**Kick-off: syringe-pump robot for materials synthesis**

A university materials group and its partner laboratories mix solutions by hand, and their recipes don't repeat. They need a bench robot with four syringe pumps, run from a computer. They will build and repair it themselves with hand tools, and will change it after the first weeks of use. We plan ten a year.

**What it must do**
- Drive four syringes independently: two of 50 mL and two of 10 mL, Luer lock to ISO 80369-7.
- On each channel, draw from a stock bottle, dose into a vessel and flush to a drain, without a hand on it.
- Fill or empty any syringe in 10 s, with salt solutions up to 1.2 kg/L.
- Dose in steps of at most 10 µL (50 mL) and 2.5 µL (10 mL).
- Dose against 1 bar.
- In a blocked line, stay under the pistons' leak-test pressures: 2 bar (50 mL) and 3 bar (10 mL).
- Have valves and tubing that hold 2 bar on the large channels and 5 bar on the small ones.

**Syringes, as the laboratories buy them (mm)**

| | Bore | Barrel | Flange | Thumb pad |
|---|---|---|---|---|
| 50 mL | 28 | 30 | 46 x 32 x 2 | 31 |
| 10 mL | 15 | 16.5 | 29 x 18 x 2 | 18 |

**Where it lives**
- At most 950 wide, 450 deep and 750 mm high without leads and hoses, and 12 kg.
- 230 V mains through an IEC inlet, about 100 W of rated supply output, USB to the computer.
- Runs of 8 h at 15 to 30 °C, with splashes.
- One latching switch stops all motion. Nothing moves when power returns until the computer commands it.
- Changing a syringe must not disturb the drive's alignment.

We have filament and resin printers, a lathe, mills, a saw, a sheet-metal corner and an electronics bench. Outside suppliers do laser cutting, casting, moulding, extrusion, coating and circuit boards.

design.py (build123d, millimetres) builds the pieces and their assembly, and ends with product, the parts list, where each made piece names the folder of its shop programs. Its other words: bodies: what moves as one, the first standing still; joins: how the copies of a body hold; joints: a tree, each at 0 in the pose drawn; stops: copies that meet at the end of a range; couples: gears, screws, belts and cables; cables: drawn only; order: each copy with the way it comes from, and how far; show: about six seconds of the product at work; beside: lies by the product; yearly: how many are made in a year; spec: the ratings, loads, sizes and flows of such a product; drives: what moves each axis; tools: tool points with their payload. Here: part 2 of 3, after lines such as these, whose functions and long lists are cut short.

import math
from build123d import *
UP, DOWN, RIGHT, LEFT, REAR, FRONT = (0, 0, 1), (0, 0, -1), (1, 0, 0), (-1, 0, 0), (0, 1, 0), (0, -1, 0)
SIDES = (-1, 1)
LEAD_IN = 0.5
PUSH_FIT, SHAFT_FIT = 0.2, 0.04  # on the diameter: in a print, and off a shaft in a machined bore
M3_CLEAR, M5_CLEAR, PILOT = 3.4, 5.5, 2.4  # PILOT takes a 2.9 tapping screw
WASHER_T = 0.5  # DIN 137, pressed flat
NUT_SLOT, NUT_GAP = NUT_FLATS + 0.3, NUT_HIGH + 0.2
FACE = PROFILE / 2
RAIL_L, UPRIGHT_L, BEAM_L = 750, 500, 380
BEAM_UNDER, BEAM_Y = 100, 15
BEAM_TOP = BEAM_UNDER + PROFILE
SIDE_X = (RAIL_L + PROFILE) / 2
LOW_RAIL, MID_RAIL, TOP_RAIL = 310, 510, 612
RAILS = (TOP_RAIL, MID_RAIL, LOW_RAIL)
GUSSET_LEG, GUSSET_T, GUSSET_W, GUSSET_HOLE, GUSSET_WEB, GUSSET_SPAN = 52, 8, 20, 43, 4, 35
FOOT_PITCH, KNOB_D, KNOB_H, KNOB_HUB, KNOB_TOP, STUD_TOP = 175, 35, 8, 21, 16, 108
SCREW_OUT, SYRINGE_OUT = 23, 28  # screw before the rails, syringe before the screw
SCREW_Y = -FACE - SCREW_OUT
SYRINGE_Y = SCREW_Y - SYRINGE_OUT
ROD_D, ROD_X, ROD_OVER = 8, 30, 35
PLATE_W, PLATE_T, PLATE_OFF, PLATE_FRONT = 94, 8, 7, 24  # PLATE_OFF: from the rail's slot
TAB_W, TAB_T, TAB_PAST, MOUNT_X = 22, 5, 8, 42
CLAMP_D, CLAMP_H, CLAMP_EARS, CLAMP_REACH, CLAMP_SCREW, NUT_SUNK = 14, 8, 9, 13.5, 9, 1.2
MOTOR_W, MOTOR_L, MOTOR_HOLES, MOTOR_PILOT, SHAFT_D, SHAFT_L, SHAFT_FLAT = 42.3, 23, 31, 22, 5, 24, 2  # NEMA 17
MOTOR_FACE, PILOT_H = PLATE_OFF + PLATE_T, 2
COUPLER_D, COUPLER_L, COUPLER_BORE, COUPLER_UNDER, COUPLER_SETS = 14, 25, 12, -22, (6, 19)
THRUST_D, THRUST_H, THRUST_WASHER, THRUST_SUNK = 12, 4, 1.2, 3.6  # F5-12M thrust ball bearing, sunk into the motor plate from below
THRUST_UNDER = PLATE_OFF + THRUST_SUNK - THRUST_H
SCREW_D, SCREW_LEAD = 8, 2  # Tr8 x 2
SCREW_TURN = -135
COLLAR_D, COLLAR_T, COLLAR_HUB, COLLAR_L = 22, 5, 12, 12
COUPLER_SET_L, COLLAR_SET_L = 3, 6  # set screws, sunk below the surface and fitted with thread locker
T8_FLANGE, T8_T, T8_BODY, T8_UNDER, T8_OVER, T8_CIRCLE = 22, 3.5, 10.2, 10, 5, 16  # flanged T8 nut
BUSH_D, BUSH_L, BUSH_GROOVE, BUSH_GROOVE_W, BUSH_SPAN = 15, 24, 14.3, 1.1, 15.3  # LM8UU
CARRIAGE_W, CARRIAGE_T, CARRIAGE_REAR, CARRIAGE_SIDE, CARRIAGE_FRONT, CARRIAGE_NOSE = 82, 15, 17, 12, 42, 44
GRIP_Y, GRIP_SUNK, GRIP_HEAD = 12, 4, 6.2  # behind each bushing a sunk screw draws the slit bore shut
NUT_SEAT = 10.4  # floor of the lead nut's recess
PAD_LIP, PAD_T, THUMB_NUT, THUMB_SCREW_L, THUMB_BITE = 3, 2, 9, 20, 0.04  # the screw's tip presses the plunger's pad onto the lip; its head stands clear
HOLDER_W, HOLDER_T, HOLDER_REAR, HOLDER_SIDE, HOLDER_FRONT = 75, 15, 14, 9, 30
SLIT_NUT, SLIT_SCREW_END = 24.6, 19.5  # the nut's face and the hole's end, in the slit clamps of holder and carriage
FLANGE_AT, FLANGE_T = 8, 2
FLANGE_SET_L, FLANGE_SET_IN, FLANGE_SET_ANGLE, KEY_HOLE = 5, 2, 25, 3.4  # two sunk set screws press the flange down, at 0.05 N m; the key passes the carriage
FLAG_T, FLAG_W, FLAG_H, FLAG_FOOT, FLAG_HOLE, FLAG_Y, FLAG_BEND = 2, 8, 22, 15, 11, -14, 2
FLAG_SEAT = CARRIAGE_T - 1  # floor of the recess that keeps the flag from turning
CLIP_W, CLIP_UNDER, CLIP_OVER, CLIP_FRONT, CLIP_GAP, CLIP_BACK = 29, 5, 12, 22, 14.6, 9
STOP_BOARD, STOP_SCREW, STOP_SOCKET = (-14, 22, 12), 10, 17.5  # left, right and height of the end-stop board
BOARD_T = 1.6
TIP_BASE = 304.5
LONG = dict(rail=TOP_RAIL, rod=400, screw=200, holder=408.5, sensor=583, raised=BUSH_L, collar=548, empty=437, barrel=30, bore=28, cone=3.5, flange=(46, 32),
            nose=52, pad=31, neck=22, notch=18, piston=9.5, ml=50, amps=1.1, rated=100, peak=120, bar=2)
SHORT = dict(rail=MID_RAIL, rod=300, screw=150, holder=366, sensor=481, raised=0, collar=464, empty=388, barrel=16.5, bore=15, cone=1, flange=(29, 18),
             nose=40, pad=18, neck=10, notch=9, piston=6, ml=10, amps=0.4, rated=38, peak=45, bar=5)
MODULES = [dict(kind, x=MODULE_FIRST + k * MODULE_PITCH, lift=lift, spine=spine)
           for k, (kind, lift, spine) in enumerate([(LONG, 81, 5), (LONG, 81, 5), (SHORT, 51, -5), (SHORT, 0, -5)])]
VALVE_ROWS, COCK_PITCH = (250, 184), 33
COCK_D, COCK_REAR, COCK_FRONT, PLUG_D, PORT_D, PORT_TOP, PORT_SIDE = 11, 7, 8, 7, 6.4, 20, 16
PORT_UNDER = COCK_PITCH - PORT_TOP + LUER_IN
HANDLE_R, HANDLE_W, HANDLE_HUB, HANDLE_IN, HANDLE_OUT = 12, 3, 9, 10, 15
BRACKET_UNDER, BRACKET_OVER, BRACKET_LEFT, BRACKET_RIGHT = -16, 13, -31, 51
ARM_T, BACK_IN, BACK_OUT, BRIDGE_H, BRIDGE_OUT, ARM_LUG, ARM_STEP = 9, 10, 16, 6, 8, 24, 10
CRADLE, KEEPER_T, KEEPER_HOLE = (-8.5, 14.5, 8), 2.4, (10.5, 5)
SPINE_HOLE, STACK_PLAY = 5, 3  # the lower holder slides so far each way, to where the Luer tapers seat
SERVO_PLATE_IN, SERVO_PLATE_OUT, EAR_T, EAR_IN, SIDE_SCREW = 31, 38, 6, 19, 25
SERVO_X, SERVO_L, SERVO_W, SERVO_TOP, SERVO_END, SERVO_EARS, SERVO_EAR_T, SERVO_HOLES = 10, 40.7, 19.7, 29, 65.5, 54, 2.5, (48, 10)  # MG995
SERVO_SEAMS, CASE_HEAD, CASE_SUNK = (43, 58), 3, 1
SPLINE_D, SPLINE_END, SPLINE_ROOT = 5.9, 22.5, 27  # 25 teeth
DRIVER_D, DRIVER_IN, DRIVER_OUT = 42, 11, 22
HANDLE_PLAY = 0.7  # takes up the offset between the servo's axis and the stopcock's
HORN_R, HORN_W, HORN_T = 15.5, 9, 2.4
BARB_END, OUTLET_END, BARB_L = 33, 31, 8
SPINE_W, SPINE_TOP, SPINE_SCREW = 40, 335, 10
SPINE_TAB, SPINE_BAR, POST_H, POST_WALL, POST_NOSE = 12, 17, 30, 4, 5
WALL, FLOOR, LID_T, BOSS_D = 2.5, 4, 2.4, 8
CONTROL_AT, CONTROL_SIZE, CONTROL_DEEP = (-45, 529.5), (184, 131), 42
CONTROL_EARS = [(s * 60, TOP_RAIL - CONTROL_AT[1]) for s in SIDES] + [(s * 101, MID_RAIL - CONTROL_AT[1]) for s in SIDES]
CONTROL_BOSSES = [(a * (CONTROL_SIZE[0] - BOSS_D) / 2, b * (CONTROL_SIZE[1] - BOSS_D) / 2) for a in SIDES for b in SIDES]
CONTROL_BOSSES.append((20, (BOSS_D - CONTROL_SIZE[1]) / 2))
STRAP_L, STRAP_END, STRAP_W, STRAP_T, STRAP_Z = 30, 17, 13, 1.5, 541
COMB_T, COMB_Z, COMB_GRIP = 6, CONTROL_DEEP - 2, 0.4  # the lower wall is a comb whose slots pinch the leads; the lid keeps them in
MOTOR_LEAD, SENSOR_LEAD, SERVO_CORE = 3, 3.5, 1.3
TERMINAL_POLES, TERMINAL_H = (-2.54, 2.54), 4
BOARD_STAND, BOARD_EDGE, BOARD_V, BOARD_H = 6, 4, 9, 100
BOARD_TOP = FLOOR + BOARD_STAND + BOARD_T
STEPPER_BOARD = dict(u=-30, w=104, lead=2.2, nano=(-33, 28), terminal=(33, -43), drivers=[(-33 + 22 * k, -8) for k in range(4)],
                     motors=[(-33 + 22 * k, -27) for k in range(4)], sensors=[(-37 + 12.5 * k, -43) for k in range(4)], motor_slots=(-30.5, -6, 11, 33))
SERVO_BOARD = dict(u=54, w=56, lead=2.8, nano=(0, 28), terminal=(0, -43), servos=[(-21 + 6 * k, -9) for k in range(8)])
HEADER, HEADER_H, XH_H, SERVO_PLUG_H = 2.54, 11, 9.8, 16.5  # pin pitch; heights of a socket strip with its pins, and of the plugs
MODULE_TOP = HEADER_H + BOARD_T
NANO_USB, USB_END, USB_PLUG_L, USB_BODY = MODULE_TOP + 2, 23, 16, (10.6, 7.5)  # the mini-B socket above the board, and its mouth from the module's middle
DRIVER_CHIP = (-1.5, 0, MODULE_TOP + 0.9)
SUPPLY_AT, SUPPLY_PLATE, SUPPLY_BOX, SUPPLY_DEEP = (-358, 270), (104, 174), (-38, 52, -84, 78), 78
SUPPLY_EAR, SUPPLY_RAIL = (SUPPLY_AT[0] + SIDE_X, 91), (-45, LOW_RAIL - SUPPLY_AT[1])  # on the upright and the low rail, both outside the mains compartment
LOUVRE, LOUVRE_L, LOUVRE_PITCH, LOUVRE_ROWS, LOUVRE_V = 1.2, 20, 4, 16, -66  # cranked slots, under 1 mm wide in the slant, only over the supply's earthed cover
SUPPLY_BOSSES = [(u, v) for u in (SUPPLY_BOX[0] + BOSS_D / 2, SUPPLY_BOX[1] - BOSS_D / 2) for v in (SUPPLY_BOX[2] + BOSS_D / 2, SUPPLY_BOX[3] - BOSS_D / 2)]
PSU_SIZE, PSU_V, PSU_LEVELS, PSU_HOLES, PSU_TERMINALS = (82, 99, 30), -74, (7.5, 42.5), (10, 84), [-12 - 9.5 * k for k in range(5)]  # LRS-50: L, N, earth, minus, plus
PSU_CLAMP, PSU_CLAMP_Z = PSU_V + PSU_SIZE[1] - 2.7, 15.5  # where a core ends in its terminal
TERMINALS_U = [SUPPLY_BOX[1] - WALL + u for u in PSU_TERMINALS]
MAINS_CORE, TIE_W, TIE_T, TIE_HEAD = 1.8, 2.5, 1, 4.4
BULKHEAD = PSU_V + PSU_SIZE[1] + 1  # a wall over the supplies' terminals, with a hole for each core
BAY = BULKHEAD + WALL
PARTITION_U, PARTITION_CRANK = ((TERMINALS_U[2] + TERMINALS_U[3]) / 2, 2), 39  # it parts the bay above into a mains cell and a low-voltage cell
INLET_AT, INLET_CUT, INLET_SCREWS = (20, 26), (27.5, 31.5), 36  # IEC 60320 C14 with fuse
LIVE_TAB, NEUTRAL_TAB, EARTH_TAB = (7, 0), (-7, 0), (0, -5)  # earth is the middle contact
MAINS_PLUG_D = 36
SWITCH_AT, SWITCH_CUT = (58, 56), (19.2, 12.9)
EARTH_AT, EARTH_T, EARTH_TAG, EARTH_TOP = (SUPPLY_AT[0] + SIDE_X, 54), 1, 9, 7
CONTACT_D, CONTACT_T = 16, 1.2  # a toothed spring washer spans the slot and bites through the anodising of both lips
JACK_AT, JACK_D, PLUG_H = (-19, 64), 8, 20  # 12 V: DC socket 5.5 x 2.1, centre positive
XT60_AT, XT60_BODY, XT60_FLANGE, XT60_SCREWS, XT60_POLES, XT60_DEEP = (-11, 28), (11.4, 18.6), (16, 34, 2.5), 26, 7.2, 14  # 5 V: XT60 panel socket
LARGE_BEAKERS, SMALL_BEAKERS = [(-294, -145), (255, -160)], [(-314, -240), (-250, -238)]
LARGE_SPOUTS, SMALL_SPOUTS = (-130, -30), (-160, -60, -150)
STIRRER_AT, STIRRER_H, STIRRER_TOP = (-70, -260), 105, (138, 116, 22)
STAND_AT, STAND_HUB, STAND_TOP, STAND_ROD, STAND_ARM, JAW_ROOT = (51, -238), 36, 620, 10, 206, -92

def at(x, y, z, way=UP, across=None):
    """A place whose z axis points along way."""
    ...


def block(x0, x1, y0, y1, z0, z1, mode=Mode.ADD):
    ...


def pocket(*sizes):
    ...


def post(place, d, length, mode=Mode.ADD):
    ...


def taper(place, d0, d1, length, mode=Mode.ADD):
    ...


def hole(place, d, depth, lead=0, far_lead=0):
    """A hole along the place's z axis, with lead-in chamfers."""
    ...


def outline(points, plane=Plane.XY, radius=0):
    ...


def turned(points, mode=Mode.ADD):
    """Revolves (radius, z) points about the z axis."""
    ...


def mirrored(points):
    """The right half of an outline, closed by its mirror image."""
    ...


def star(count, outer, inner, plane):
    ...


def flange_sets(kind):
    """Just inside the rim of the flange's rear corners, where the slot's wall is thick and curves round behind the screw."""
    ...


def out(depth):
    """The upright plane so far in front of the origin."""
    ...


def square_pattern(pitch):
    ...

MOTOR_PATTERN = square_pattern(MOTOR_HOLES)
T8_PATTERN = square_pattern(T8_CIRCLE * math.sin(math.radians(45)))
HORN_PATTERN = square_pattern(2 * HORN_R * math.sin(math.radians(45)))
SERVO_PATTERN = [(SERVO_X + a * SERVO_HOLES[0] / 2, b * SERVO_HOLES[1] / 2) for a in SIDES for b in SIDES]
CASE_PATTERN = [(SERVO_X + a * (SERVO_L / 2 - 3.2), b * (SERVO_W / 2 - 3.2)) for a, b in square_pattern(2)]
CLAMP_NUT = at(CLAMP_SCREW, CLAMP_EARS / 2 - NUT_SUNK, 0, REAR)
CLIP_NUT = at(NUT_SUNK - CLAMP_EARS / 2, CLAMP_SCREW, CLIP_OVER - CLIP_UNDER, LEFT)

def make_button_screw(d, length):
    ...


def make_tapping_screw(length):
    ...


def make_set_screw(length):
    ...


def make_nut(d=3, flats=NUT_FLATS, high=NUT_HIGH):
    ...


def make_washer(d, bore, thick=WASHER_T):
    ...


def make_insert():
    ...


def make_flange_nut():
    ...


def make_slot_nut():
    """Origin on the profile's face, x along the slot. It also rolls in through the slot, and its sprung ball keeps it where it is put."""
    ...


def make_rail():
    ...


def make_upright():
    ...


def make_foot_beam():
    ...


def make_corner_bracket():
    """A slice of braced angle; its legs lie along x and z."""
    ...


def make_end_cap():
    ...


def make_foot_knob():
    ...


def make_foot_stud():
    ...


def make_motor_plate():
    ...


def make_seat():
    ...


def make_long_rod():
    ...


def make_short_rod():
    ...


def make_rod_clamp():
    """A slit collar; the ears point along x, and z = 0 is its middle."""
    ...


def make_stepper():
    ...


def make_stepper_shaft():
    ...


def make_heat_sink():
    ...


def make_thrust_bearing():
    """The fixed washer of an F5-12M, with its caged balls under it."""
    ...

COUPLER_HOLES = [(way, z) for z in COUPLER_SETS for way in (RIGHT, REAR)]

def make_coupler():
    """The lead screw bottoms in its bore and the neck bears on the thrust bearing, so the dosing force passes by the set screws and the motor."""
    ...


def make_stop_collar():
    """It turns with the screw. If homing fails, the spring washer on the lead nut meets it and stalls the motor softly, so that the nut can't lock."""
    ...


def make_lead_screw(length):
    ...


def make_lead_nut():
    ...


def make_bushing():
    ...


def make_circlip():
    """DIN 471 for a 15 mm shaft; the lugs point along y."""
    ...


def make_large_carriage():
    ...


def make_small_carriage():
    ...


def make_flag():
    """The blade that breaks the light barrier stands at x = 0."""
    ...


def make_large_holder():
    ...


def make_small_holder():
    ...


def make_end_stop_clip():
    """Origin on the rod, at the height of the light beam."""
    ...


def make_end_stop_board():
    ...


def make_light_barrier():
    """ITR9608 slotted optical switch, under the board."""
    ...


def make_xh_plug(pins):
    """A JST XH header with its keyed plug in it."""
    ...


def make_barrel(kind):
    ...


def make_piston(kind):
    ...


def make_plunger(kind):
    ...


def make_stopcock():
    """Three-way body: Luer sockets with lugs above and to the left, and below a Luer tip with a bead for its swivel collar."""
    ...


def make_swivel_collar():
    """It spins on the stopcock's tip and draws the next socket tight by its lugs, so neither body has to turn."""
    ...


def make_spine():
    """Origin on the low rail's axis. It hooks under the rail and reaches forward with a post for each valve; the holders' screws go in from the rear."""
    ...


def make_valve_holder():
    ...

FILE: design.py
def make_servo_plate():
    left, right = BRACKET_LEFT - EAR_T, BRACKET_RIGHT + EAR_T
    with BuildPart() as part:
        block(left, right, -SERVO_PLATE_OUT, -EAR_IN, BRACKET_UNDER, BRACKET_OVER)
        pocket(BRACKET_LEFT - PUSH_FIT / 2, BRACKET_RIGHT + PUSH_FIT / 2, -SERVO_PLATE_IN, -EAR_IN, BRACKET_UNDER, BRACKET_OVER)
        chamfer(part.edges().group_by(Axis.Y)[0] + part.edges().filter_by(Axis.Z).group_by(Axis.Y)[-1], LEAD_IN)
        pocket(SERVO_X - SERVO_L / 2 - 0.3, SERVO_X + SERVO_L / 2 + 0.3, -SERVO_PLATE_OUT, -SERVO_PLATE_IN, -SERVO_W / 2 - 0.3, SERVO_W / 2 + 0.3)
        for x, z in SERVO_PATTERN:
            hole(at(x, -SERVO_PLATE_OUT, z, REAR), PILOT, SERVO_PLATE_OUT - SERVO_PLATE_IN)
        hole(at(left, -SIDE_SCREW, 0, RIGHT), M3_CLEAR, right - left)
    return part.part


def make_servo():
    with BuildPart() as part:
        with BuildSketch(out(SERVO_TOP)):
            with Locations((SERVO_X, 0)):
                RectangleRounded(SERVO_L, SERVO_W, 1.5)
        extrude(amount=SERVO_END - SERVO_TOP)
        chamfer(part.edges().group_by(Axis.Y)[0], 1)
        for depth in SERVO_SEAMS:
            with BuildSketch(out(depth)):
                with Locations((SERVO_X, 0)):
                    Rectangle(SERVO_L + 1, SERVO_W + 1)
                    RectangleRounded(SERVO_L - 0.6, SERVO_W - 0.6, 1.2, mode=Mode.SUBTRACT)
            extrude(amount=0.4, mode=Mode.SUBTRACT)
        post(at(0, -SPLINE_ROOT, 0, FRONT), 13, SERVO_TOP - SPLINE_ROOT)
        with BuildSketch(out(SERVO_PLATE_OUT)):
            with Locations((SERVO_X, 0)):
                RectangleRounded(SERVO_EARS, SERVO_W - 3, 3)
            with Locations(*SERVO_PATTERN):
                Circle(2.1, mode=Mode.SUBTRACT)
        extrude(amount=SERVO_EAR_T)
        block(SERVO_X - SERVO_L / 2 - 4, SERVO_X, 7 - SERVO_END, 3 - SERVO_END, -2, 2)  # the lead's grommet
        with BuildSketch(out(SERVO_END)):  # the sunk heads of the four screws that close it
            with Locations(*CASE_PATTERN):
                Circle(CASE_HEAD / 2 + 0.4)
                Circle(CASE_HEAD / 2, mode=Mode.SUBTRACT)
                Rectangle(1.8, 0.4)
                Rectangle(0.4, 1.8)
        extrude(amount=-CASE_SUNK, mode=Mode.SUBTRACT)
        hole(at(0, -SPLINE_ROOT, 0, FRONT), SPLINE_D + 0.1, 6.1)
    return part.part


def spline(play):
    return star(25, (SPLINE_D + play) / 2, (SPLINE_D + play) / 2 - 0.3, out(SPLINE_END))


def make_servo_output():
    with BuildPart() as part:
        extrude(spline(0), SPLINE_ROOT - SPLINE_END, dir=FRONT)
        post(at(0, -SPLINE_ROOT, 0, FRONT), SPLINE_D, 6)
        hole(at(0, -SPLINE_END, 0, FRONT), 3, 7)
    return part.part


def horn_cross(play):
    with BuildSketch(out(DRIVER_OUT - HORN_T)) as cross:
        for angle in (45, 135):
            SlotCenterToCenter(2 * HORN_R, HORN_W + play, rotation=angle)
    return cross.sketch


def make_horn():
    with BuildPart() as part:
        extrude(horn_cross(0), HORN_T, dir=FRONT)
        post(at(0, -DRIVER_OUT, 0, FRONT), HORN_W, SPLINE_ROOT - 0.5 - DRIVER_OUT)
        extrude(spline(SHAFT_FIT), SPLINE_ROOT - SPLINE_END, dir=FRONT, mode=Mode.SUBTRACT)
        for x, z in [(0, 0), *HORN_PATTERN]:
            hole(at(x, HORN_T - DRIVER_OUT, z, FRONT), 3.2, HORN_T + 1)
    return part.part


HORN_SCREWS = [(x, z) for x, z in HORN_PATTERN if x * z > 0]


def make_valve_driver():
    w, reach, floor = (HANDLE_W + HANDLE_PLAY) / 2, HANDLE_R + LEAD_IN, -HANDLE_OUT - LEAD_IN
    with BuildPart() as part:
        post(at(0, -DRIVER_IN, 0, FRONT), DRIVER_D, DRIVER_OUT - DRIVER_IN)
        hole(at(0, -DRIVER_IN, 0, FRONT), HANDLE_HUB + HANDLE_PLAY, DRIVER_OUT - DRIVER_IN)
        pocket(-w, w, -DRIVER_IN, floor, -reach, reach)  # T slot for the handle
        pocket(0, reach, -DRIVER_IN, floor, -w, w)
        chamfer(part.edges().group_by(Axis.Y)[-1], LEAD_IN)
        extrude(horn_cross(PUSH_FIT), HORN_T, dir=FRONT, mode=Mode.SUBTRACT)
        for x, z in HORN_PATTERN:
            hole(at(x, -DRIVER_IN, z, FRONT), PILOT, DRIVER_OUT - DRIVER_IN)
    return part.part


# ---------------------------------------------------------------- controller and supply
def board_holes(board):
    return [(a * (board["w"] / 2 - BOARD_EDGE), b * (BOARD_H / 2 - BOARD_EDGE)) for a in SIDES for b in SIDES]


def make_board(board):
    with BuildPart() as part:
        block(-board["w"] / 2, board["w"] / 2, -BOARD_H / 2, BOARD_H / 2, 0, BOARD_T)
        for u, v in board_holes(board):
            hole(at(u, v, 0), 3.2, BOARD_T)
    return part.part


def make_stepper_board():
    return make_board(STEPPER_BOARD)


def make_servo_board():
    return make_board(SERVO_BOARD)


def make_nano():
    """Arduino Nano in its two socket strips; the USB socket points along y."""
    with BuildPart() as part:
        for s in SIDES:
            block(s * 2.5 * HEADER, s * 3.5 * HEADER, -7.5 * HEADER, 7.5 * HEADER, 0, HEADER_H)
        block(-3.5 * HEADER, 3.5 * HEADER, -8.5 * HEADER, 8.5 * HEADER, HEADER_H, MODULE_TOP)
        with Locations(Location((0, 3, MODULE_TOP), (0, 0, 45))):
            Box(7, 7, 1.2, align=(Align.CENTER, Align.CENTER, Align.MIN))
        block(-3, 3, -8, -4.5, MODULE_TOP, MODULE_TOP + 2)  # reset button
        block(-1.5 * HEADER, 1.5 * HEADER, -8.5 * HEADER, -6.5 * HEADER, MODULE_TOP, MODULE_TOP + HEADER)
        block(-3.85, 3.85, USB_END - 9, USB_END, MODULE_TOP, MODULE_TOP + 4)
        pocket(-3.4, 3.4, USB_END - 6, USB_END, NANO_USB - 1.5, NANO_USB + 1.5)
    return part.part


def make_mini_usb_plug():
    """USB mini-B; origin at the socket's mouth."""
    with BuildPart() as part:
        block(-USB_BODY[0] / 2, USB_BODY[0] / 2, 0.5, USB_PLUG_L, -USB_BODY[1] / 2, USB_BODY[1] / 2)
        fillet(part.edges().filter_by(Axis.Y), 1.5)
        block(-3.41, 3.41, -6, 0.5, -1.51, 1.51)
    return part.part


def make_stepper_driver():
    """TMC2209 carrier in its two socket strips."""
    x, y, top = DRIVER_CHIP
    with BuildPart() as part:
        for s in SIDES:
            block(-4 * HEADER, 4 * HEADER, s * 2 * HEADER, s * 3 * HEADER, 0, HEADER_H)
        block(-4 * HEADER, 4 * HEADER, -3 * HEADER, 3 * HEADER, HEADER_H, MODULE_TOP)
        block(x - 2.5, x + 2.5, y - 2.5, y + 2.5, MODULE_TOP, top)
        post(at(7.5, 2, MODULE_TOP), 3, 1.5)  # current trimmer
        pocket(6, 9, 1.75, 2.25, MODULE_TOP + 1, MODULE_TOP + 1.5)
    return part.part


def make_driver_heat_sink():
    with BuildPart() as part:
        block(-4.5, 4.5, -4.5, 4.5, 0, 1.2)
        with GridLocations(2, 0, 5, 1):
            Box(1, 9, 5, align=(Align.CENTER, Align.CENTER, Align.MIN))
    return part.part


def make_servo_plug():
    """A three-pin header with the servo's bevelled JR plug on it."""
    with BuildPart() as part:
        block(-HEADER / 2, HEADER / 2, -1.5 * HEADER, 1.5 * HEADER, 0, SERVO_PLUG_H)
        chamfer(part.edges().filter_by(Axis.Z).group_by(Axis.X)[0], 0.6)
    return part.part


BOARDS = (STEPPER_BOARD, SERVO_BOARD)
BOARD_POSTS = [(b["u"] + u, BOARD_V + v) for b in BOARDS for u, v in board_holes(b)]
COMB_SLOTS = [*[(STEPPER_BOARD["u"] + u, MOTOR_LEAD) for u in STEPPER_BOARD["motor_slots"]], *[(STEPPER_BOARD["u"] + u, SENSOR_LEAD) for u, _ in STEPPER_BOARD["sensors"]],
              *[(SERVO_BOARD["u"] + u, 2.2 * SERVO_CORE) for u, _ in SERVO_BOARD["servos"]]]


def walls(u0, u1, v0, v1, deep, bosses):
    extrude(outline([(u0, v0), (u1, v0), (u1, v1), (u0, v1)], radius=BOSS_D / 2), deep, dir=UP)
    with BuildSketch(Plane.XY.offset(FLOOR)) as room:
        with Locations(((u0 + u1) / 2, (v0 + v1) / 2)):
            Rectangle(u1 - u0 - 2 * WALL, v1 - v0 - 2 * WALL)
        with Locations(*bosses):
            RectangleRounded(BOSS_D, BOSS_D, 2, mode=Mode.SUBTRACT)
    extrude(room.sketch, deep - FLOOR, mode=Mode.SUBTRACT)
    for u, v in bosses:
        hole(at(u, v, deep, DOWN), PILOT, 9)


def make_controller_case():
    w, h = CONTROL_SIZE[0] / 2, CONTROL_SIZE[1] / 2
    with BuildPart() as part:
        with BuildSketch():
            for u, v in CONTROL_EARS:
                with Locations((u, v - 7) if v > h else (u - math.copysign(7, u), v)):
                    SlotCenterToCenter(14, 18, rotation=90 if v > h else 0)
        extrude(amount=FLOOR)
        walls(-w, w, -h, h, CONTROL_DEEP, CONTROL_BOSSES)
        for u, v in CONTROL_EARS:
            hole(at(u, v, 0), M5_CLEAR, FLOOR)
        for u, v in BOARD_POSTS:
            post(at(u, v, FLOOR), 7, BOARD_STAND)
            hole(at(u, v, FLOOR + BOARD_STAND, DOWN), PILOT, 8.5)
        block(BOSS_D - w, w - BOSS_D, -h, COMB_T - h, FLOOR, CONTROL_DEEP)
        hole(at(*CONTROL_BOSSES[-1], CONTROL_DEEP, DOWN), PILOT, 9)
        for u, d in COMB_SLOTS:
            r = (d - COMB_GRIP) / 2
            slot = mirrored([(r + LEAD_IN, CONTROL_DEEP), (r, CONTROL_DEEP - LEAD_IN), (r, CONTROL_DEEP - 4)])
            extrude(outline([(u + x, z) for x, z in slot], out(h)), COMB_T, dir=REAR, mode=Mode.SUBTRACT)
        for b in BOARDS:
            for pole in TERMINAL_POLES:
                hole(at(b["u"] + b["terminal"][0] + pole, -h, BOARD_TOP + TERMINAL_H, REAR), b["lead"] + 2 * PUSH_FIT, COMB_T, LEAD_IN)
            u, (wide, thick) = b["u"] + b["nano"][0], [size / 2 + 0.4 for size in USB_BODY]  # the notch steadies the USB plug
            pocket(u - wide, u + wide, h - WALL, h, BOARD_TOP + NANO_USB - thick, CONTROL_DEEP)
    return part.part


def lid(u0, u1, v0, v1, bosses):
    extrude(outline([(u0, v0), (u1, v0), (u1, v1), (u0, v1)], radius=BOSS_D / 2), LID_T, dir=UP)
    for u, v in bosses:
        hole(at(u, v, 0), M3_CLEAR, LID_T)


def make_controller_lid():
    w, h = CONTROL_SIZE[0] / 2, CONTROL_SIZE[1] / 2
    with BuildPart() as part:
        lid(-w, w, -h, h, CONTROL_BOSSES)
        with BuildSketch():
            with GridLocations(8, 34, 18, 3):
                SlotOverall(26, 2.5, rotation=90)  # vents
        extrude(amount=LID_T, mode=Mode.SUBTRACT)
    return part.part


def make_cable_strap(length, corner):
    with BuildPart() as part:
        with BuildSketch():
            RectangleRounded(length, STRAP_W, corner)
        extrude(amount=STRAP_T)
    return part.part


PSU_SCREWS = [(PSU_V + v, z + PSU_SIZE[2] / 2) for z in PSU_LEVELS for v in PSU_HOLES]
INLET_HOLES = [(INLET_AT[0] + s * INLET_SCREWS / 2, INLET_AT[1]) for s in SIDES]


XT60_HOLES = [(XT60_AT[0], XT60_AT[1] + s * XT60_SCREWS / 2) for s in SIDES]


def make_supply_case():
    """Its bottom is closed, and no screw but the earth's leads from inside it to the frame.
    Bulkhead and partition reach from floor to lid, so that inlet, switch and mains cores lie in a closed cell, apart from the output sockets and their cores."""
    u0, u1, v0, v1 = SUPPLY_BOX
    (foot, head), half = PARTITION_U, WALL / 2
    partition = [(foot, BULKHEAD), (foot, PARTITION_CRANK), (head, PARTITION_CRANK + foot - head), (head, v1)]
    mitres = [0, half * math.tan(math.radians(22.5)), half * math.tan(math.radians(22.5)), 0]
    (xt_u, xt_z), (xt_w, xt_h) = XT60_AT, [size / 2 + PUSH_FIT for size in XT60_BODY]
    with BuildPart() as part:
        with BuildSketch():
            RectangleRounded(*SUPPLY_PLATE, 6)
            with Locations((SUPPLY_EAR[0], SUPPLY_EAR[1] - 7)):
                SlotCenterToCenter(14, 18, rotation=90)
        extrude(amount=FLOOR)
        walls(*SUPPLY_BOX, SUPPLY_DEEP, SUPPLY_BOSSES)
        block(u0, u1, BULKHEAD, BAY, FLOOR, SUPPLY_DEEP)
        faces = [[(u + s * half, v + s * mitre) for (u, v), mitre in zip(partition, mitres)][::s] for s in SIDES]
        extrude(outline(faces[1] + faces[0]), SUPPLY_DEEP, dir=UP)
        for level, board in zip(PSU_LEVELS, (SERVO_BOARD, STEPPER_BOARD)):
            for u, core in zip(TERMINALS_U, 3 * [MAINS_CORE] + 2 * [board["lead"]]):
                hole(at(u, BAY, level + PSU_CLAMP_Z, FRONT), core + 3 * PUSH_FIT, WALL)
        for u, v in (SUPPLY_EAR, SUPPLY_RAIL):
            hole(at(u, v, 0), M5_CLEAR, FLOOR)
        with BuildSketch():
            with Locations(EARTH_AT):
                Circle(CONTACT_D / 2 + 1)  # the earth tag's washer lies on the upright itself
            with Locations((EARTH_AT[0] - EARTH_TAG, EARTH_AT[1])):
                Circle(4)
        extrude(amount=FLOOR, mode=Mode.SUBTRACT)
        for v, z in PSU_SCREWS:
            hole(at(u1, v, z, LEFT), M3_CLEAR, WALL)
        hole(at(JACK_AT[0], v1, JACK_AT[1], FRONT), JACK_D + PUSH_FIT, WALL)
        block(xt_u - xt_w - 4, xt_u + xt_w + 4, v1 - BOSS_D - 1, v1, FLOOR, XT60_HOLES[-1][1] + 4)
        for u, z in INLET_HOLES:
            block(u - 3.5, u + 3.5, v1 - BOSS_D - 1, v1, FLOOR, z + 4)
        for u, z in INLET_HOLES + XT60_HOLES:
            hole(at(u, v1, z, FRONT), PILOT, BOSS_D)
        pocket(xt_u - xt_w, xt_u + xt_w, v1 - BOSS_D - 1, v1, xt_z - xt_h, xt_z + xt_h)
        pocket(INLET_AT[0] - INLET_CUT[0] / 2, INLET_AT[0] + INLET_CUT[0] / 2, v1 - WALL, v1, INLET_AT[1] - INLET_CUT[1] / 2, INLET_AT[1] + INLET_CUT[1] / 2)
        pocket(u1 - WALL, u1, SWITCH_AT[0] - SWITCH_CUT[1] / 2, SWITCH_AT[0] + SWITCH_CUT[1] / 2, SWITCH_AT[1] - SWITCH_CUT[0] / 2, SWITCH_AT[1] + SWITCH_CUT[0] / 2)
    return part.part


def make_supply_lid():
    """The louvres fall outward, and the lid is closed over every mains terminal."""
    middle, lip = (SUPPLY_BOX[0] + SUPPLY_BOX[1]) / 2, (LID_T - LOUVRE) / 2
    crank = [(0, 0), (0, lip), (-LOUVRE, LID_T - lip), (-LOUVRE, LID_T)]
    with BuildPart() as part:
        lid(*SUPPLY_BOX, SUPPLY_BOSSES)
        for column in (-1, 0, 1):
            with BuildSketch(Plane.YZ.offset(middle + column * (LOUVRE_L + 4))):
                with Locations(*[(LOUVRE_V + k * LOUVRE_PITCH, 0) for k in range(LOUVRE_ROWS)]):
                    Polygon(*[(v + LOUVRE, z) for v, z in crank], *reversed(crank), align=None)
            extrude(amount=LOUVRE_L / 2, both=True, mode=Mode.SUBTRACT)
    return part.part


def make_power_supply():
    """LRS-50; origin at the corner of its mounting side, terminals at the far end."""
    w, long, high = PSU_SIZE
    with BuildPart() as part:
        block(-w, 0, 0, long, 0, high)
        pocket(-w, -1.5, long - 13, long, 6, high)
        block(PSU_TERMINALS[-1] - 5, PSU_TERMINALS[0] + 5, long - 13, long, 6, 18)
        for u in PSU_TERMINALS:
            pocket(u - 4, u + 4, long - 11, long, 14, 18)
            post(at(u, long - 6, 14), 6.5, 2)
        for v in PSU_HOLES:
            hole(at(0, v, high / 2, LEFT), 3, 5)
        for k in range(9):
            pocket(-10 - 8 * k, -6.5 - 8 * k, 8, long - 21, high - 1, high)
    return part.part


def make_mains_inlet():
    w, h = INLET_CUT[0] / 2 - 0.2, INLET_CUT[1] / 2 - 0.2
    with BuildPart() as part:
        extrude(outline(mirrored([(w + 1.5, h + 1.5), (INLET_SCREWS / 2 + 4, 4), (INLET_SCREWS / 2 + 4, -4), (w + 1.5, -h - 1.5)]), radius=2), 3, dir=UP)
        block(-w, w, -h, h, -17, 0)
        for x, z in (LIVE_TAB, NEUTRAL_TAB, EARTH_TAB):
            block(x - 0.4, x + 0.4, -z - 2.4, 2.4 - z, -23, -17)
        block(-11, 11, -6, 9, 3, 28)  # the cord's C13 plug
        taper(at(0, 1.5, 28), 13, 8, 14)
        for s in SIDES:
            hole(at(s * INLET_SCREWS / 2, 0, 0), M3_CLEAR, 3)
    return part.part


def make_rocker_switch():
    with BuildPart() as part:
        block(-9.5, 9.5, -6.35, 6.35, -11, 0)
        block(-10.5, 10.5, -7.5, 7.5, 0, 2)
        extrude(outline([(-8, 2), (8, 2), (8, 5), (0, 3), (-8, 3)], Plane.XZ), 5, both=True)
        for s in SIDES:
            block(s * 3.1, s * 3.9, -2.4, 2.4, -17, -11)
            extrude(outline([(s * 9.5, -WALL - 0.05), (s * 10, -WALL - 0.05), (s * 9.5, -7)], Plane.XZ), 3, both=True)  # snap barbs
    return part.part


def make_cable_tie():
    """Drawn tight round a core that runs along z, and cut off at its head."""
    r = MAINS_CORE / 2
    with BuildPart() as part:
        post(at(0, 0, 0), MAINS_CORE + 2 * TIE_T, TIE_W)
        block(r + TIE_T / 2, r + TIE_HEAD, -TIE_HEAD / 2, TIE_HEAD / 2, 0, TIE_HEAD)
        hole(at(0, 0, 0), MAINS_CORE, TIE_W)
    return part.part


def make_earth_tag():
    with BuildPart() as part:
        post(at(0, 0, 0), 12, EARTH_T)
        block(-EARTH_TAG, 0, -2, 2, 0, EARTH_T)
        post(at(-EARTH_TAG, 0, 0), 3.6, EARTH_TOP)
        hole(at(0, 0, 0), 5.3, EARTH_T)
    return part.part

def make_dc_socket():
    with BuildPart() as part:
        turned([(0, -13), (3.25, -13), (3.25, -8), (JACK_D / 2, -8), (JACK_D / 2, 0), (5, 0), (5, 2), (2.75, 2), (2.75, -8), (0, -8)])
    return part.part


def make_dc_plug():
    with BuildPart() as part:
        turned([(0, -7.5), (2.4, -7.5), (2.77, -7), (2.77, 2), (4.5, 2), (4.5, PLUG_H - 4), (3, PLUG_H), (0, PLUG_H)])
    return part.part


def xt60_outline(play, z):
    """The shroud of an XT60 plug: two corners are cut, so that it goes in one way round only."""
    w, h = 4.1 + play, 7.8 + play
    return outline(mirrored([(w, -h), (w, h - 2.6), (w - 2.6, h)]), Plane.XY.offset(z))


def make_xt60_socket():
    wide, long, thick = XT60_FLANGE
    with BuildPart() as part:
        with BuildSketch():
            RectangleRounded(wide, long, 4)
            with Locations(*[(0, s * XT60_SCREWS / 2) for s in SIDES]):
                Circle(M3_CLEAR / 2, mode=Mode.SUBTRACT)
        extrude(amount=thick)
        block(-XT60_BODY[0] / 2, XT60_BODY[0] / 2, -XT60_BODY[1] / 2, XT60_BODY[1] / 2, 4 - XT60_DEEP, 0)
        for s in SIDES:
            post(at(0, s * XT60_POLES / 2, -XT60_DEEP), 4.2, 4)  # solder cups
        extrude(xt60_outline(0, thick), 8, dir=DOWN, mode=Mode.SUBTRACT)
    return part.part


def make_xt60_plug():
    thick = XT60_FLANGE[2]
    with BuildPart() as part:
        extrude(xt60_outline(0.02, thick), 7.5, dir=DOWN)
        extrude(xt60_outline(0.4, thick), PLUG_H - thick, dir=UP)
    return part.part


def make_usb_plug():
    """It lies along y; the lead enters at the origin."""
    with BuildPart() as part:
        block(-8, 8, 0, 26, -4, 4)
        fillet(part.edges().filter_by(Axis.Y), 2)
        block(-6, 6, 26, 38, -2.25, 2.25)
    return part.part


def make_mains_plug():
    """CEE 7/7, earthed at its sides; it lies along y."""
    with BuildPart() as part:
        taper(at(0, 0, 0, REAR), 12, MAINS_PLUG_D, 26)
        post(at(0, 26, 0, REAR), MAINS_PLUG_D, 18)
        for s in SIDES:
            post(at(s * 9.5, 44, 0, REAR), 4.8, 19)
    return part.part


# ---------------------------------------------------------------- what the robot works on
def make_beaker(d, high):
    r = d / 2
    with BuildPart() as part:
        turned([(0, 0), (r - 4, 0), (r, 4), (r, high - 5), (r + 3, high), (0, high)])
        taper(at(r - 3, 0, high - 14), 3, 24, 14)  # spout
        turned([(0, high), (r + 1.5, high), (r - 1.5, high - 5), (r - 1.5, 4.6), (r - 4.6, 1.5), (0, 1.5)], Mode.SUBTRACT)
        taper(at(r - 3, 0, high - 12.5), 1, 20.5, 12.5, Mode.SUBTRACT)
    return part.part


def make_stirrer():
    w, deep, t = STIRRER_TOP
    with BuildPart() as part:
        side = [(-deep / 2 - 48, 0), (deep / 2 + 15, 0), (deep / 2 + 15, 62), (deep / 2, STIRRER_H - t - 6), (-deep / 2 - 8, STIRRER_H - t - 6), (-deep / 2 - 48, 18)]
        extrude(outline(side, Plane.YZ), w / 2 + 3, both=True)
        fillet(part.edges().filter_by(lambda e: e.center().Z > 1), 7)
        block(8 - w / 2, w / 2 - 8, 8 - deep / 2, deep / 2 - 8, 60, STIRRER_H - t)
        panel = at(0, -deep / 2 - 36.8, 34.5, (0, -59, 40))
        for x in (-15, 35):
            post(panel * Pos(x, 0), 34, 2)
            taper(panel * Pos(x, 0), 20, 17, 14)
        for x in (-62, -46):
            post(panel * Pos(x, 5, -1), 4, 2)  # the power and hot-top lamps
    return part.part


def make_stirrer_top():
    w, deep, t = STIRRER_TOP
    with BuildPart() as part:
        with BuildSketch(Plane.XY.offset(STIRRER_H - t)):
            RectangleRounded(w, deep, 10)
        extrude(amount=t)
        fillet(part.edges().group_by(Axis.Z)[-1], 5)
    return part.part


def make_stand_base():
    with BuildPart() as part:
        for angle in (6, 126, 246):
            extrude(outline([(0, 6), (80, 4), (82, 0), (96, 0), (96, 18), (90, 23), (0, STAND_HUB - 2)], Plane.XZ.rotated((0, 0, angle))), 9, both=True)
        post(at(0, 0, 6), 34, STAND_HUB - 6)
        screw = Rot(0, 0, 30) * at(0, 0, STAND_HUB - 13, FRONT)
        post(screw, 6, 28)
        extrude(star(6, 12, 9.5, Plane(screw).offset(26)), 8)  # the knob that clamps the rod
        hole(at(0, 0, STAND_HUB, DOWN), STAND_ROD, 25)
    return part.part


def make_stand_rod():
    """The rod with its boss head and the clamp's shank."""
    y = -STAND_ROD
    with BuildPart() as part:
        post(at(0, 0, STAND_HUB - 25), STAND_ROD, STAND_TOP - STAND_HUB + 25)
        block(-10, 10, y - 9, 9, STAND_ARM - 14, STAND_ARM + 12)
        post(at(0, y - 9, STAND_ARM, FRONT), 10, 6)  # the head of the screw that clamps the shank
        post(at(160, y, STAND_ARM, LEFT), STAND_ROD, 160 - JAW_ROOT)
        block(-62, -32, y - 8, y + 8, STAND_ARM - 12, STAND_ARM + 13)
        post(at(-46, y, STAND_ARM + 13), 5, 1.5)  # the rivet that the jaws swing on
        for way in (FRONT, REAR):
            post(at(-54, y, STAND_ARM, way), 5, 24)
            extrude(star(6, 11, 8.5, Plane(at(-54, y + 24 * way[1], STAND_ARM, way))), 7)
    return part.part


def make_stand_jaws():
    """Four sleeved fingers that hold the dosing tubes over the vessel."""
    with BuildPart() as part:
        block(JAW_ROOT - 8, JAW_ROOT, -STAND_ROD - 10, -STAND_ROD + 10, STAND_ARM - 18, STAND_ARM + 18)
        for side, level in square_pattern(2):
            post(at(JAW_ROOT - 4, 7 * side - STAND_ROD, STAND_ARM + 14 * level, LEFT), 9, 58)
    return part.part


# ---------------------------------------------------------------- places
def beyond(places, distance):
    """Each place moved along its own z axis."""
    return [p * Pos(0, 0, distance) for p in places]


def on(bases, *places):
    return [base * place for base in bases for place in places]


def pump(level, modules=MODULES):
    return [Pos(m["x"], SCREW_Y, level(m)) for m in modules]


def syringe(modules, lifted=True):
    return [Pos(m["x"], SYRINGE_Y, TIP_BASE + lifted * m["lift"]) for m in modules]


def on_board(board, spots):
    return [board * Pos(u, v, BOARD_T) for u, v in spots]


def rear_of_frame(x, z):
    return at(x, FACE, z, REAR, LEFT)


LONGS, SHORTS = [m for m in MODULES if m["rail"] == TOP_RAIL], [m for m in MODULES if m["rail"] == MID_RAIL]
HEADS, SEATS = pump(lambda m: m["rail"]), pump(lambda m: LOW_RAIL)
CARRIAGES, HOLDERS = pump(lambda m: m["empty"] + m["lift"]), pump(lambda m: m["holder"])
RAISED, GRIPS = [pump(lambda m: m["empty"] + m["lift"] + part * m["raised"]) for part in (1, 0.5)]  # for what sits on the towers, and halfway up them
COUPLERS = on(HEADS, Pos(0, 0, COUPLER_UNDER) * Rot(0, 0, SCREW_TURN))
FLANGE_SETS = [holder * Pos(x, y, 0) for holder, m in zip(HOLDERS, MODULES) for x, y in flange_sets(m)]
COLLARS = pump(lambda m: m["collar"], LONGS) + on(pump(lambda m: m["collar"] + COLLAR_L, SHORTS), Rot(0, 180, 0))
CLIPS = on(pump(lambda m: m["sensor"]), Pos(ROD_X, 0, 0))
STOP_BOARDS = on(CLIPS, at(0, -CLIP_FRONT, 0, FRONT))
VALVES = [Pos(m["x"], SYRINGE_Y, z) for m in MODULES for z in VALVE_ROWS]
SPACERS = on(VALVES, Pos(0, 0, COCK_PITCH))
BARB_ENDS = on(VALVES, at(-BARB_END, 0, 0, LEFT)) + on(VALVES[1::2], at(0, 0, -OUTLET_END, DOWN))
SPINES = [Pos(m["x"] + m["spine"], 0, LOW_RAIL) for m in MODULES]
CONTROL, SUPPLY = rear_of_frame(*CONTROL_AT), rear_of_frame(*SUPPLY_AT)
FEET = [Pos(s * SIDE_X, BEAM_Y + k * FOOT_PITCH, 0) for s in SIDES for k in (-1, 0, 1)]
FOOT_BRACKETS = [at(s * SIDE_X, way[1] * FACE, BEAM_TOP, UP, way) for s in SIDES for way in (FRONT, REAR)]
RAIL_BRACKETS = [at(s * RAIL_L / 2, 0, z - FACE, DOWN, (-s, 0, 0)) for s in SIDES for z in RAILS]
BRACKET_HOLES = on(FOOT_BRACKETS + RAIL_BRACKETS, at(GUSSET_HOLE, 0, 0), at(0, 0, GUSSET_HOLE, RIGHT))
PUMP_HOLES = on(SEATS + HEADS, *[at(s * MOUNT_X, SCREW_OUT, 0, FRONT, (s, 0, 0)) for s in SIDES])
SPINE_HOLES = on(SPINES, *[at(s * SPINE_SCREW, FACE, 0, REAR) for s in SIDES])
CASE_HOLES = on([CONTROL], *[at(u, v, 0) for u, v in CONTROL_EARS]) + on([SUPPLY], at(*SUPPLY_EAR, 0, UP, REAR), at(*SUPPLY_RAIL, 0))
STUD_HOLES = on(FEET, at(0, 0, BEAM_UNDER, DOWN, REAR))


def clamp_pair(z, ears):
    """On both rods, with the ears outward (1) or inward (-1) and the screws to the front."""
    return [at(s * ROD_X, 0, z, (0, 0, s * ears), (s * ears, 0, 0)) for s in SIDES]


CLAMP_ROWS = [on(SEATS, *clamp_pair(-MOTOR_FACE - CLAMP_H / 2, 1)), on(SEATS, *clamp_pair(CLAMP_H / 2 - PLATE_OFF, -1)),
              on(HEADS, *clamp_pair(PLATE_OFF - CLAMP_H / 2, -1)), on(HEADS, *clamp_pair(MOTOR_FACE + CLAMP_H / 2, 1))]
CLAMPS = [place for row in CLAMP_ROWS for place in row]
FIT_R = (SCREW_D - SHAFT_FIT) / 2
SET_TIPS = (FIT_R, FIT_R, SHAFT_FLAT, (SHAFT_D - SHAFT_FIT / 2) / 2)
PSU_PLACES = on([SUPPLY], *[Pos(SUPPLY_BOX[1] - WALL, PSU_V, z) for z in PSU_LEVELS])
JACK, XT60 = [SUPPLY * at(u, SUPPLY_BOX[3], z, REAR) for u, z in (JACK_AT, XT60_AT)]
INLET = SUPPLY * at(INLET_AT[0], SUPPLY_BOX[3], INLET_AT[1], REAR)
SWITCH = SUPPLY * at(SUPPLY_BOX[1], *SWITCH_AT, RIGHT)
STEPPER_PLACE, SERVO_PLACE = [CONTROL * Pos(b["u"], BOARD_V, FLOOR + BOARD_STAND) for b in BOARDS]
NANOS = on_board(STEPPER_PLACE, [STEPPER_BOARD["nano"]]) + on_board(SERVO_PLACE, [SERVO_BOARD["nano"]])

PLACES = {
    "Foot beam": [at(s * SIDE_X, BEAM_Y, BEAM_UNDER + FACE, REAR) for s in SIDES],
    "Upright": [at(s * SIDE_X, 0, BEAM_TOP + UPRIGHT_L / 2) for s in SIDES],
    "Rail": [at(0, 0, z, RIGHT) for z in RAILS],
    "Corner bracket": FOOT_BRACKETS + RAIL_BRACKETS,
    "Bracket screw": beyond(BRACKET_HOLES, GUSSET_T),
    "Slot nut": BRACKET_HOLES + STUD_HOLES + PUMP_HOLES + SPINE_HOLES + CASE_HOLES + [SUPPLY * at(*EARTH_AT, 0, UP, REAR)],
    "End cap": [p for s in SIDES for p in (at(s * SIDE_X, 0, BEAM_TOP + UPRIGHT_L), *[at(s * SIDE_X, BEAM_Y + way[1] * BEAM_L / 2, BEAM_UNDER + FACE, way) for way in (FRONT, REAR)])],
    "Foot knob": FEET,
    "Foot stud": FEET,
    "Foot lock nut": STUD_HOLES,
    "Seat": SEATS,
    "Motor plate": HEADS,
    "Pump screw": beyond(PUMP_HOLES, TAB_T),
    "Long rod": on(pump(lambda m: m["rail"] + ROD_OVER - m["rod"], LONGS), *[Pos(s * ROD_X, 0, 0) for s in SIDES]),
    "Short rod": on(pump(lambda m: m["rail"] + ROD_OVER - m["rod"], SHORTS), *[Pos(s * ROD_X, 0, 0) for s in SIDES]),
    "Rod clamp": CLAMPS,
    "Clamp screw": on(CLAMPS, at(CLAMP_SCREW, -CLAMP_EARS / 2, 0, FRONT)),
    "Clamp nut": on(CLAMPS, CLAMP_NUT),
    "Stepper motor": on(HEADS, Pos(0, 0, MOTOR_FACE)),
    "Stepper shaft": on(HEADS, Pos(0, 0, MOTOR_FACE) * Rot(0, 0, SCREW_TURN)),
    "Motor screw": on(HEADS, *[at(x, y, PLATE_OFF, DOWN) for x, y in MOTOR_PATTERN]),
    "Heat sink": on(HEADS, Pos(0, 0, MOTOR_FACE + MOTOR_L)),
    **dict.fromkeys(("Thrust bearing", "Thrust bearing race"), beyond(HEADS, THRUST_UNDER)),
    "Coupler": COUPLERS,
    "Coupler set screw": on(COUPLERS, *[at(0, 0, z, way) * Pos(0, 0, tip + COUPLER_SET_L) for (way, z), tip in zip(COUPLER_HOLES, SET_TIPS)]),
    "Stop collar": COLLARS,
    "Collar set screw": on(COLLARS, at(0, FIT_R + COLLAR_SET_L, COLLAR_T / 2, REAR)),
    "Long lead screw": beyond(COUPLERS[:len(LONGS)], COUPLER_BORE),
    "Short lead screw": beyond(COUPLERS[len(LONGS):], COUPLER_BORE),
    "Long lead nut": beyond(CARRIAGES[:len(LONGS)], NUT_SEAT),
    "Short lead nut": beyond(CARRIAGES[len(LONGS):], NUT_SEAT),
    "Lead nut screw": on(CARRIAGES, *[at(x, y, 0, DOWN) for x, y in T8_PATTERN]),
    "Stop washer": beyond(CARRIAGES, NUT_SEAT + T8_OVER),
    "Large carriage": CARRIAGES[:len(LONGS)],
    "Small carriage": CARRIAGES[len(LONGS):],
    "Linear bushing": on(CARRIAGES, *[Pos(s * ROD_X, 0, CARRIAGE_T / 2) for s in SIDES]),
    "Upper bushing": on(RAISED[:len(LONGS)], *[Pos(s * ROD_X, 0, CARRIAGE_T / 2) for s in SIDES]),
    "Circlip": [base * Pos(s * ROD_X, 0, z) for upper, lower in zip(RAISED, CARRIAGES) for s in SIDES
                for base, z in ((upper, (CARRIAGE_T + BUSH_SPAN) / 2), (lower, (CARRIAGE_T - BUSH_SPAN) / 2 - 1))],
    "Bushing screw": on(GRIPS, *[at(s * (CARRIAGE_W / 2 - GRIP_SUNK), GRIP_Y, CARRIAGE_T / 2, (s, 0, 0)) for s in SIDES]),
    "Bushing nut": on(GRIPS, *[at(s * SLIT_NUT, GRIP_Y, CARRIAGE_T / 2, (-s, 0, 0), REAR) for s in SIDES]),
    "Thumb nut": on(CARRIAGES, at(0, -SYRINGE_OUT, THUMB_NUT, UP, REAR)),
    "Thumb screw": on(CARRIAGES, at(0, -SYRINGE_OUT, PAD_LIP + PAD_T + THUMB_SCREW_L - THUMB_BITE)),
    "Flag": on(RAISED, Pos(ROD_X, FLAG_Y, FLAG_SEAT)),
    "Flag screw": on(RAISED, Pos(ROD_X - FLAG_HOLE, FLAG_Y, FLAG_SEAT + FLAG_T)),
    "Large barrel holder": HOLDERS[:len(LONGS)],
    "Small barrel holder": HOLDERS[len(LONGS):],
    "Holder screw": on(HOLDERS, *[at(s * HOLDER_W / 2, CLAMP_SCREW, HOLDER_T / 2, (s, 0, 0)) for s in SIDES]),
    "Holder nut": on(HOLDERS, *[at(s * SLIT_NUT, CLAMP_SCREW, HOLDER_T / 2, (-s, 0, 0), REAR) for s in SIDES]),
    "Flange insert": beyond(FLANGE_SETS, HOLDER_T),
    "Flange set screw": beyond(FLANGE_SETS, FLANGE_AT + FLANGE_T + FLANGE_SET_L - THUMB_BITE),
    "End stop clip": CLIPS,
    "Clip screw": on(CLIPS, at(CLAMP_EARS / 2, CLAMP_SCREW, CLIP_OVER - CLIP_UNDER, RIGHT)),
    "Clip nut": on(CLIPS, CLIP_NUT),
    "End stop board": STOP_BOARDS,
    "Optical home switch": STOP_BOARDS,
    "End stop plug": on(STOP_BOARDS, at(STOP_SOCKET, 0, BOARD_T, UP, REAR)),
    "End stop screw": on(STOP_BOARDS, *[at(s * STOP_SCREW, 0, BOARD_T) for s in SIDES]),
    "Large barrel": syringe(LONGS, False),
    "Large piston": syringe(LONGS),
    "Large plunger": syringe(LONGS),
    "Small barrel": syringe(SHORTS, False),
    "Small piston": syringe(SHORTS),
    "Small plunger": syringe(SHORTS),
    "Spine": SPINES,
    "Spine washer": beyond(SPINE_HOLES, SPINE_TAB),
    "Spine screw": beyond(SPINE_HOLES, SPINE_TAB + WASHER_T),
    "Valve holder": VALVES,
    "Valve holder screw": [at(m["x"] + m["spine"], SYRINGE_Y + BACK_OUT + POST_NOSE, z + s * SPINE_HOLE, REAR) for m in MODULES for z in VALVE_ROWS for s in SIDES],
    "Stopcock body": VALVES,
    "Stopcock plug": VALVES,
    "Stopcock collar": VALVES,
    "Spacer cock body": SPACERS,
    "Spacer cock plug": SPACERS,
    "Spacer cock collar": SPACERS,
    "Luer cap": on(SPACERS, at(-PORT_SIDE, 0, 0, LEFT)),
    "Side barb": on(VALVES, at(-PORT_SIDE, 0, 0, LEFT)),
    "Outlet barb": on(VALVES[1::2], at(0, 0, -PORT_UNDER, DOWN)),
    "Hose end": BARB_ENDS,
    "Hose clip": BARB_ENDS,
    "Valve keeper": VALVES,
    "Keeper screw": on(VALVES, *[at(KEEPER_HOLE[0], -PORT_D / 2 - KEEPER_T, s * KEEPER_HOLE[1], FRONT) for s in SIDES]),
    "Servo plate": VALVES,
    "Plate screw": on(VALVES, at(BRACKET_LEFT - EAR_T, -SIDE_SCREW, 0, LEFT), at(BRACKET_RIGHT + EAR_T, -SIDE_SCREW, 0, RIGHT)),
    "Plate nut": on(VALVES, at(BRACKET_LEFT + ARM_T - NUT_GAP, -SIDE_SCREW, 0, RIGHT, REAR), at(BRACKET_RIGHT - ARM_T + NUT_GAP, -SIDE_SCREW, 0, LEFT, REAR)),
    "Servo": VALVES,
    "Servo output": VALVES,
    "Servo screw": on(VALVES, *[at(x, -SERVO_PLATE_OUT - SERVO_EAR_T, z, FRONT) for x, z in SERVO_PATTERN]),
    "Servo horn": VALVES,
    "Horn screw": on(VALVES, at(0, HORN_T - DRIVER_OUT, 0, REAR)),
    "Valve driver": VALVES,
    "Driver screw": on(VALVES, *[at(x, -DRIVER_OUT, z, FRONT) for x, z in HORN_SCREWS]),
    "Controller case": [CONTROL],
    "Controller lid": beyond([CONTROL], CONTROL_DEEP),
    "Cable strap": [at(CONTROL_AT[0] + (CONTROL_SIZE[0] - STRAP_L) / 2, FACE, STRAP_Z, FRONT)],
    "Cable strap end": [at(CONTROL_AT[0] - (CONTROL_SIZE[0] - STRAP_END) / 2, FACE, STRAP_Z, FRONT)],
    "Stepper board": [STEPPER_PLACE],
    "Servo board": [SERVO_PLACE],
    "Arduino Nano": NANOS,
    "Mini USB plug": on(NANOS, Pos(0, USB_END, NANO_USB)),
    "Stepper driver": on_board(STEPPER_PLACE, STEPPER_BOARD["drivers"]),
    "Driver heat sink": on(on_board(STEPPER_PLACE, STEPPER_BOARD["drivers"]), Pos(*DRIVER_CHIP)),
    "Motor plug": on_board(STEPPER_PLACE, STEPPER_BOARD["motors"]),
    "Sensor plug": on_board(STEPPER_PLACE, STEPPER_BOARD["sensors"]),
    "Servo plug": on_board(SERVO_PLACE, SERVO_BOARD["servos"]),
    "Board screw": on([CONTROL], *[at(u, v, BOARD_TOP) for u, v in BOARD_POSTS]),
    "Supply case": [SUPPLY],
    "Supply lid": beyond([SUPPLY], SUPPLY_DEEP),
    "Case screw": beyond(CASE_HOLES, FLOOR),
    "Lid screw": on([CONTROL], *[at(u, v, CONTROL_DEEP + LID_T) for u, v in CONTROL_BOSSES]) + on([SUPPLY], *[at(u, v, SUPPLY_DEEP + LID_T) for u, v in SUPPLY_BOSSES]),
    "Earth washer": [SUPPLY * Pos(*EARTH_AT, 0)],
    "Earth tag": [SUPPLY * Pos(*EARTH_AT, CONTACT_T)],
    "Earth screw": [SUPPLY * Pos(*EARTH_AT, CONTACT_T + EARTH_T)],
    "Servo supply": PSU_PLACES[:1],
    "Stepper supply": PSU_PLACES[1:],
    "Supply screw": on([SUPPLY], *[at(SUPPLY_BOX[1], v, z, RIGHT) for v, z in PSU_SCREWS]),
    "Cable tie": on([SUPPLY], *[at(u, BAY, level + PSU_CLAMP_Z, REAR, UP) for level in PSU_LEVELS for u in TERMINALS_U[:2]]),
    "Mains inlet": [INLET],
    "Inlet screw": on([INLET], *[at(s * INLET_SCREWS / 2, 0, 3) for s in SIDES]),
    "Mains switch": [SWITCH],
    "DC socket": [JACK],
    "Socket nut": [JACK * at(0, 0, -WALL, DOWN)],
    "DC plug": [JACK],
    "XT60 socket": [XT60],
    "Socket screw": on([XT60], *[at(0, s * XT60_SCREWS / 2, XT60_FLANGE[2]) for s in SIDES]),
    "XT60 plug": [XT60],
    "USB plug": [Pos(x, 130, 4) for x in (-460, -440)],
    "Mains plug": [Pos(-490, 90, MAINS_PLUG_D / 2)],
    "Large beaker": [Pos(x, y, 0) * Rot(0, 0, spout) for (x, y), spout in zip(LARGE_BEAKERS, LARGE_SPOUTS)],
    "Small beaker": [Pos(*where) * Rot(0, 0, spout) for where, spout in zip([*SMALL_BEAKERS, (*STIRRER_AT, STIRRER_H)], SMALL_SPOUTS)],
    "Stirrer": [Pos(*STIRRER_AT, 0)],
    "Stirrer top": [Pos(*STIRRER_AT, 0)],
    **dict.fromkeys(("Stand base", "Stand rod", "Stand jaws"), [Pos(*STAND_AT, 0)]),
}


def placed(piece, shape):
    return [place * shape for place in PLACES[piece]]


if __name__ == "__main__":
    m3 = {length: make_button_screw(3, length) for length in (6, 8, 12, 14, 16, 20)}
    m5 = {length: make_button_screw(5, length) for length in (10, 12, 16, 20)}
    nut, tapping, lead_nut, stopcock = make_nut(), make_tapping_screw(9.5), make_lead_nut(), make_stopcock()
    power_supply, swivel_collar, bushing = make_power_supply(), make_swivel_collar(), make_bushing()
    assembly = Compound(children=[
        *placed("Foot beam", make_foot_beam()),  # Foot beam
        *placed("Upright", make_upright()),  # Upright
        *placed("Rail", make_rail()),  # Rail
        *placed("Corner bracket", make_corner_bracket()),  # Corner bracket
        *placed("Bracket screw", m5[16]),  # Bracket screw
        *placed("Slot nut", make_slot_nut()),  # Slot nut
        *placed("End cap", make_end_cap()),  # End cap
        *placed("Foot knob", make_foot_knob()),  # Foot knob
        *placed("Foot stud", make_foot_stud()),  # Foot stud
        *placed("Foot lock nut", make_flange_nut()),  # Foot lock nut
        *placed("Seat", make_seat()),  # Seat
        *placed("Motor plate", make_motor_plate()),  # Motor plate
        *placed("Pump screw", m5[12]),  # Pump screw
        *placed("Long rod", make_long_rod()),  # Long rod
        *placed("Short rod", make_short_rod()),  # Short rod
        *placed("Rod clamp", make_rod_clamp()),  # Rod clamp
        *placed("Clamp screw", m3[12]),  # Clamp screw
        *placed("Clamp nut", nut),  # Clamp nut
        *placed("Stepper motor", make_stepper()),  # Stepper motor
        *placed("Stepper shaft", make_stepper_shaft()),  # Stepper shaft
        *placed("Motor screw", m3[12]),  # Motor screw
        *placed("Heat sink", make_heat_sink()),  # Heat sink
        *placed("Thrust bearing", make_thrust_bearing()),  # Thrust bearing
        *placed("Thrust bearing race", make_washer(THRUST_D - 0.2, SHAFT_D, THRUST_WASHER)),  # Thrust bearing race
        *placed("Coupler", make_coupler()),  # Coupler
        *placed("Coupler set screw", make_set_screw(COUPLER_SET_L)),  # Coupler set screw
        *placed("Stop collar", make_stop_collar()),  # Stop collar
        *placed("Collar set screw", make_set_screw(COLLAR_SET_L)),  # Collar set screw
        *placed("Long lead screw", make_lead_screw(LONG["screw"])),  # Long lead screw
        *placed("Short lead screw", make_lead_screw(SHORT["screw"])),  # Short lead screw
        *placed("Long lead nut", lead_nut),  # Long lead nut
        *placed("Short lead nut", lead_nut),  # Short lead nut
        *placed("Lead nut screw", m3[14]),  # Lead nut screw
        *placed("Stop washer", make_washer(16, 8.4)),  # Stop washer
        *placed("Large carriage", make_large_carriage()),  # Large carriage
        *placed("Small carriage", make_small_carriage()),  # Small carriage
        *placed("Linear bushing", bushing),  # Linear bushing
        *placed("Upper bushing", bushing),  # Upper bushing
        *placed("Circlip", make_circlip()),  # Circlip
        *placed("Bushing screw", m3[16]),  # Bushing screw
        *placed("Bushing nut", nut),  # Bushing nut
        *placed("Thumb nut", nut),  # Thumb nut
        *placed("Thumb screw", m3[THUMB_SCREW_L]),  # Thumb screw
        *placed("Flag", make_flag()),  # Flag
        *placed("Flag screw", tapping),  # Flag screw
        *placed("Large barrel holder", make_large_holder()),  # Large barrel holder
        *placed("Small barrel holder", make_small_holder()),  # Small barrel holder
        *placed("Holder screw", m3[16]),  # Holder screw
        *placed("Holder nut", nut),  # Holder nut
        *placed("Flange insert", make_insert()),  # Flange insert
        *placed("Flange set screw", make_set_screw(FLANGE_SET_L)),  # Flange set screw
        *placed("End stop clip", make_end_stop_clip()),  # End stop clip
        *placed("Clip screw", m3[12]),  # Clip screw
        *placed("Clip nut", nut),  # Clip nut
        *placed("End stop board", make_end_stop_board()),  # End stop board
        *placed("Optical home switch", make_light_barrier()),  # Optical home switch
        *placed("End stop plug", make_xh_plug(3)),  # End stop plug
        *placed("End stop screw", tapping),  # End stop screw
        *placed("Large barrel", make_barrel(LONG)),  # Large barrel
        *placed("Large piston", make_piston(LONG)),  # Large piston
        *placed("Large plunger", make_plunger(LONG)),  # Large plunger
        *placed("Small barrel", make_barrel(SHORT)),  # Small barrel
        *placed("Small piston", make_piston(SHORT)),  # Small piston
        *placed("Small plunger", make_plunger(SHORT)),  # Small plunger
        *placed("Spine", make_spine()),  # Spine

        *placed("Spine washer", make_washer(10, 5.3)),  # Spine washer
        *placed("Spine screw", m5[20]),  # Spine screw
        *placed("Valve holder", make_valve_holder()),  # Valve holder
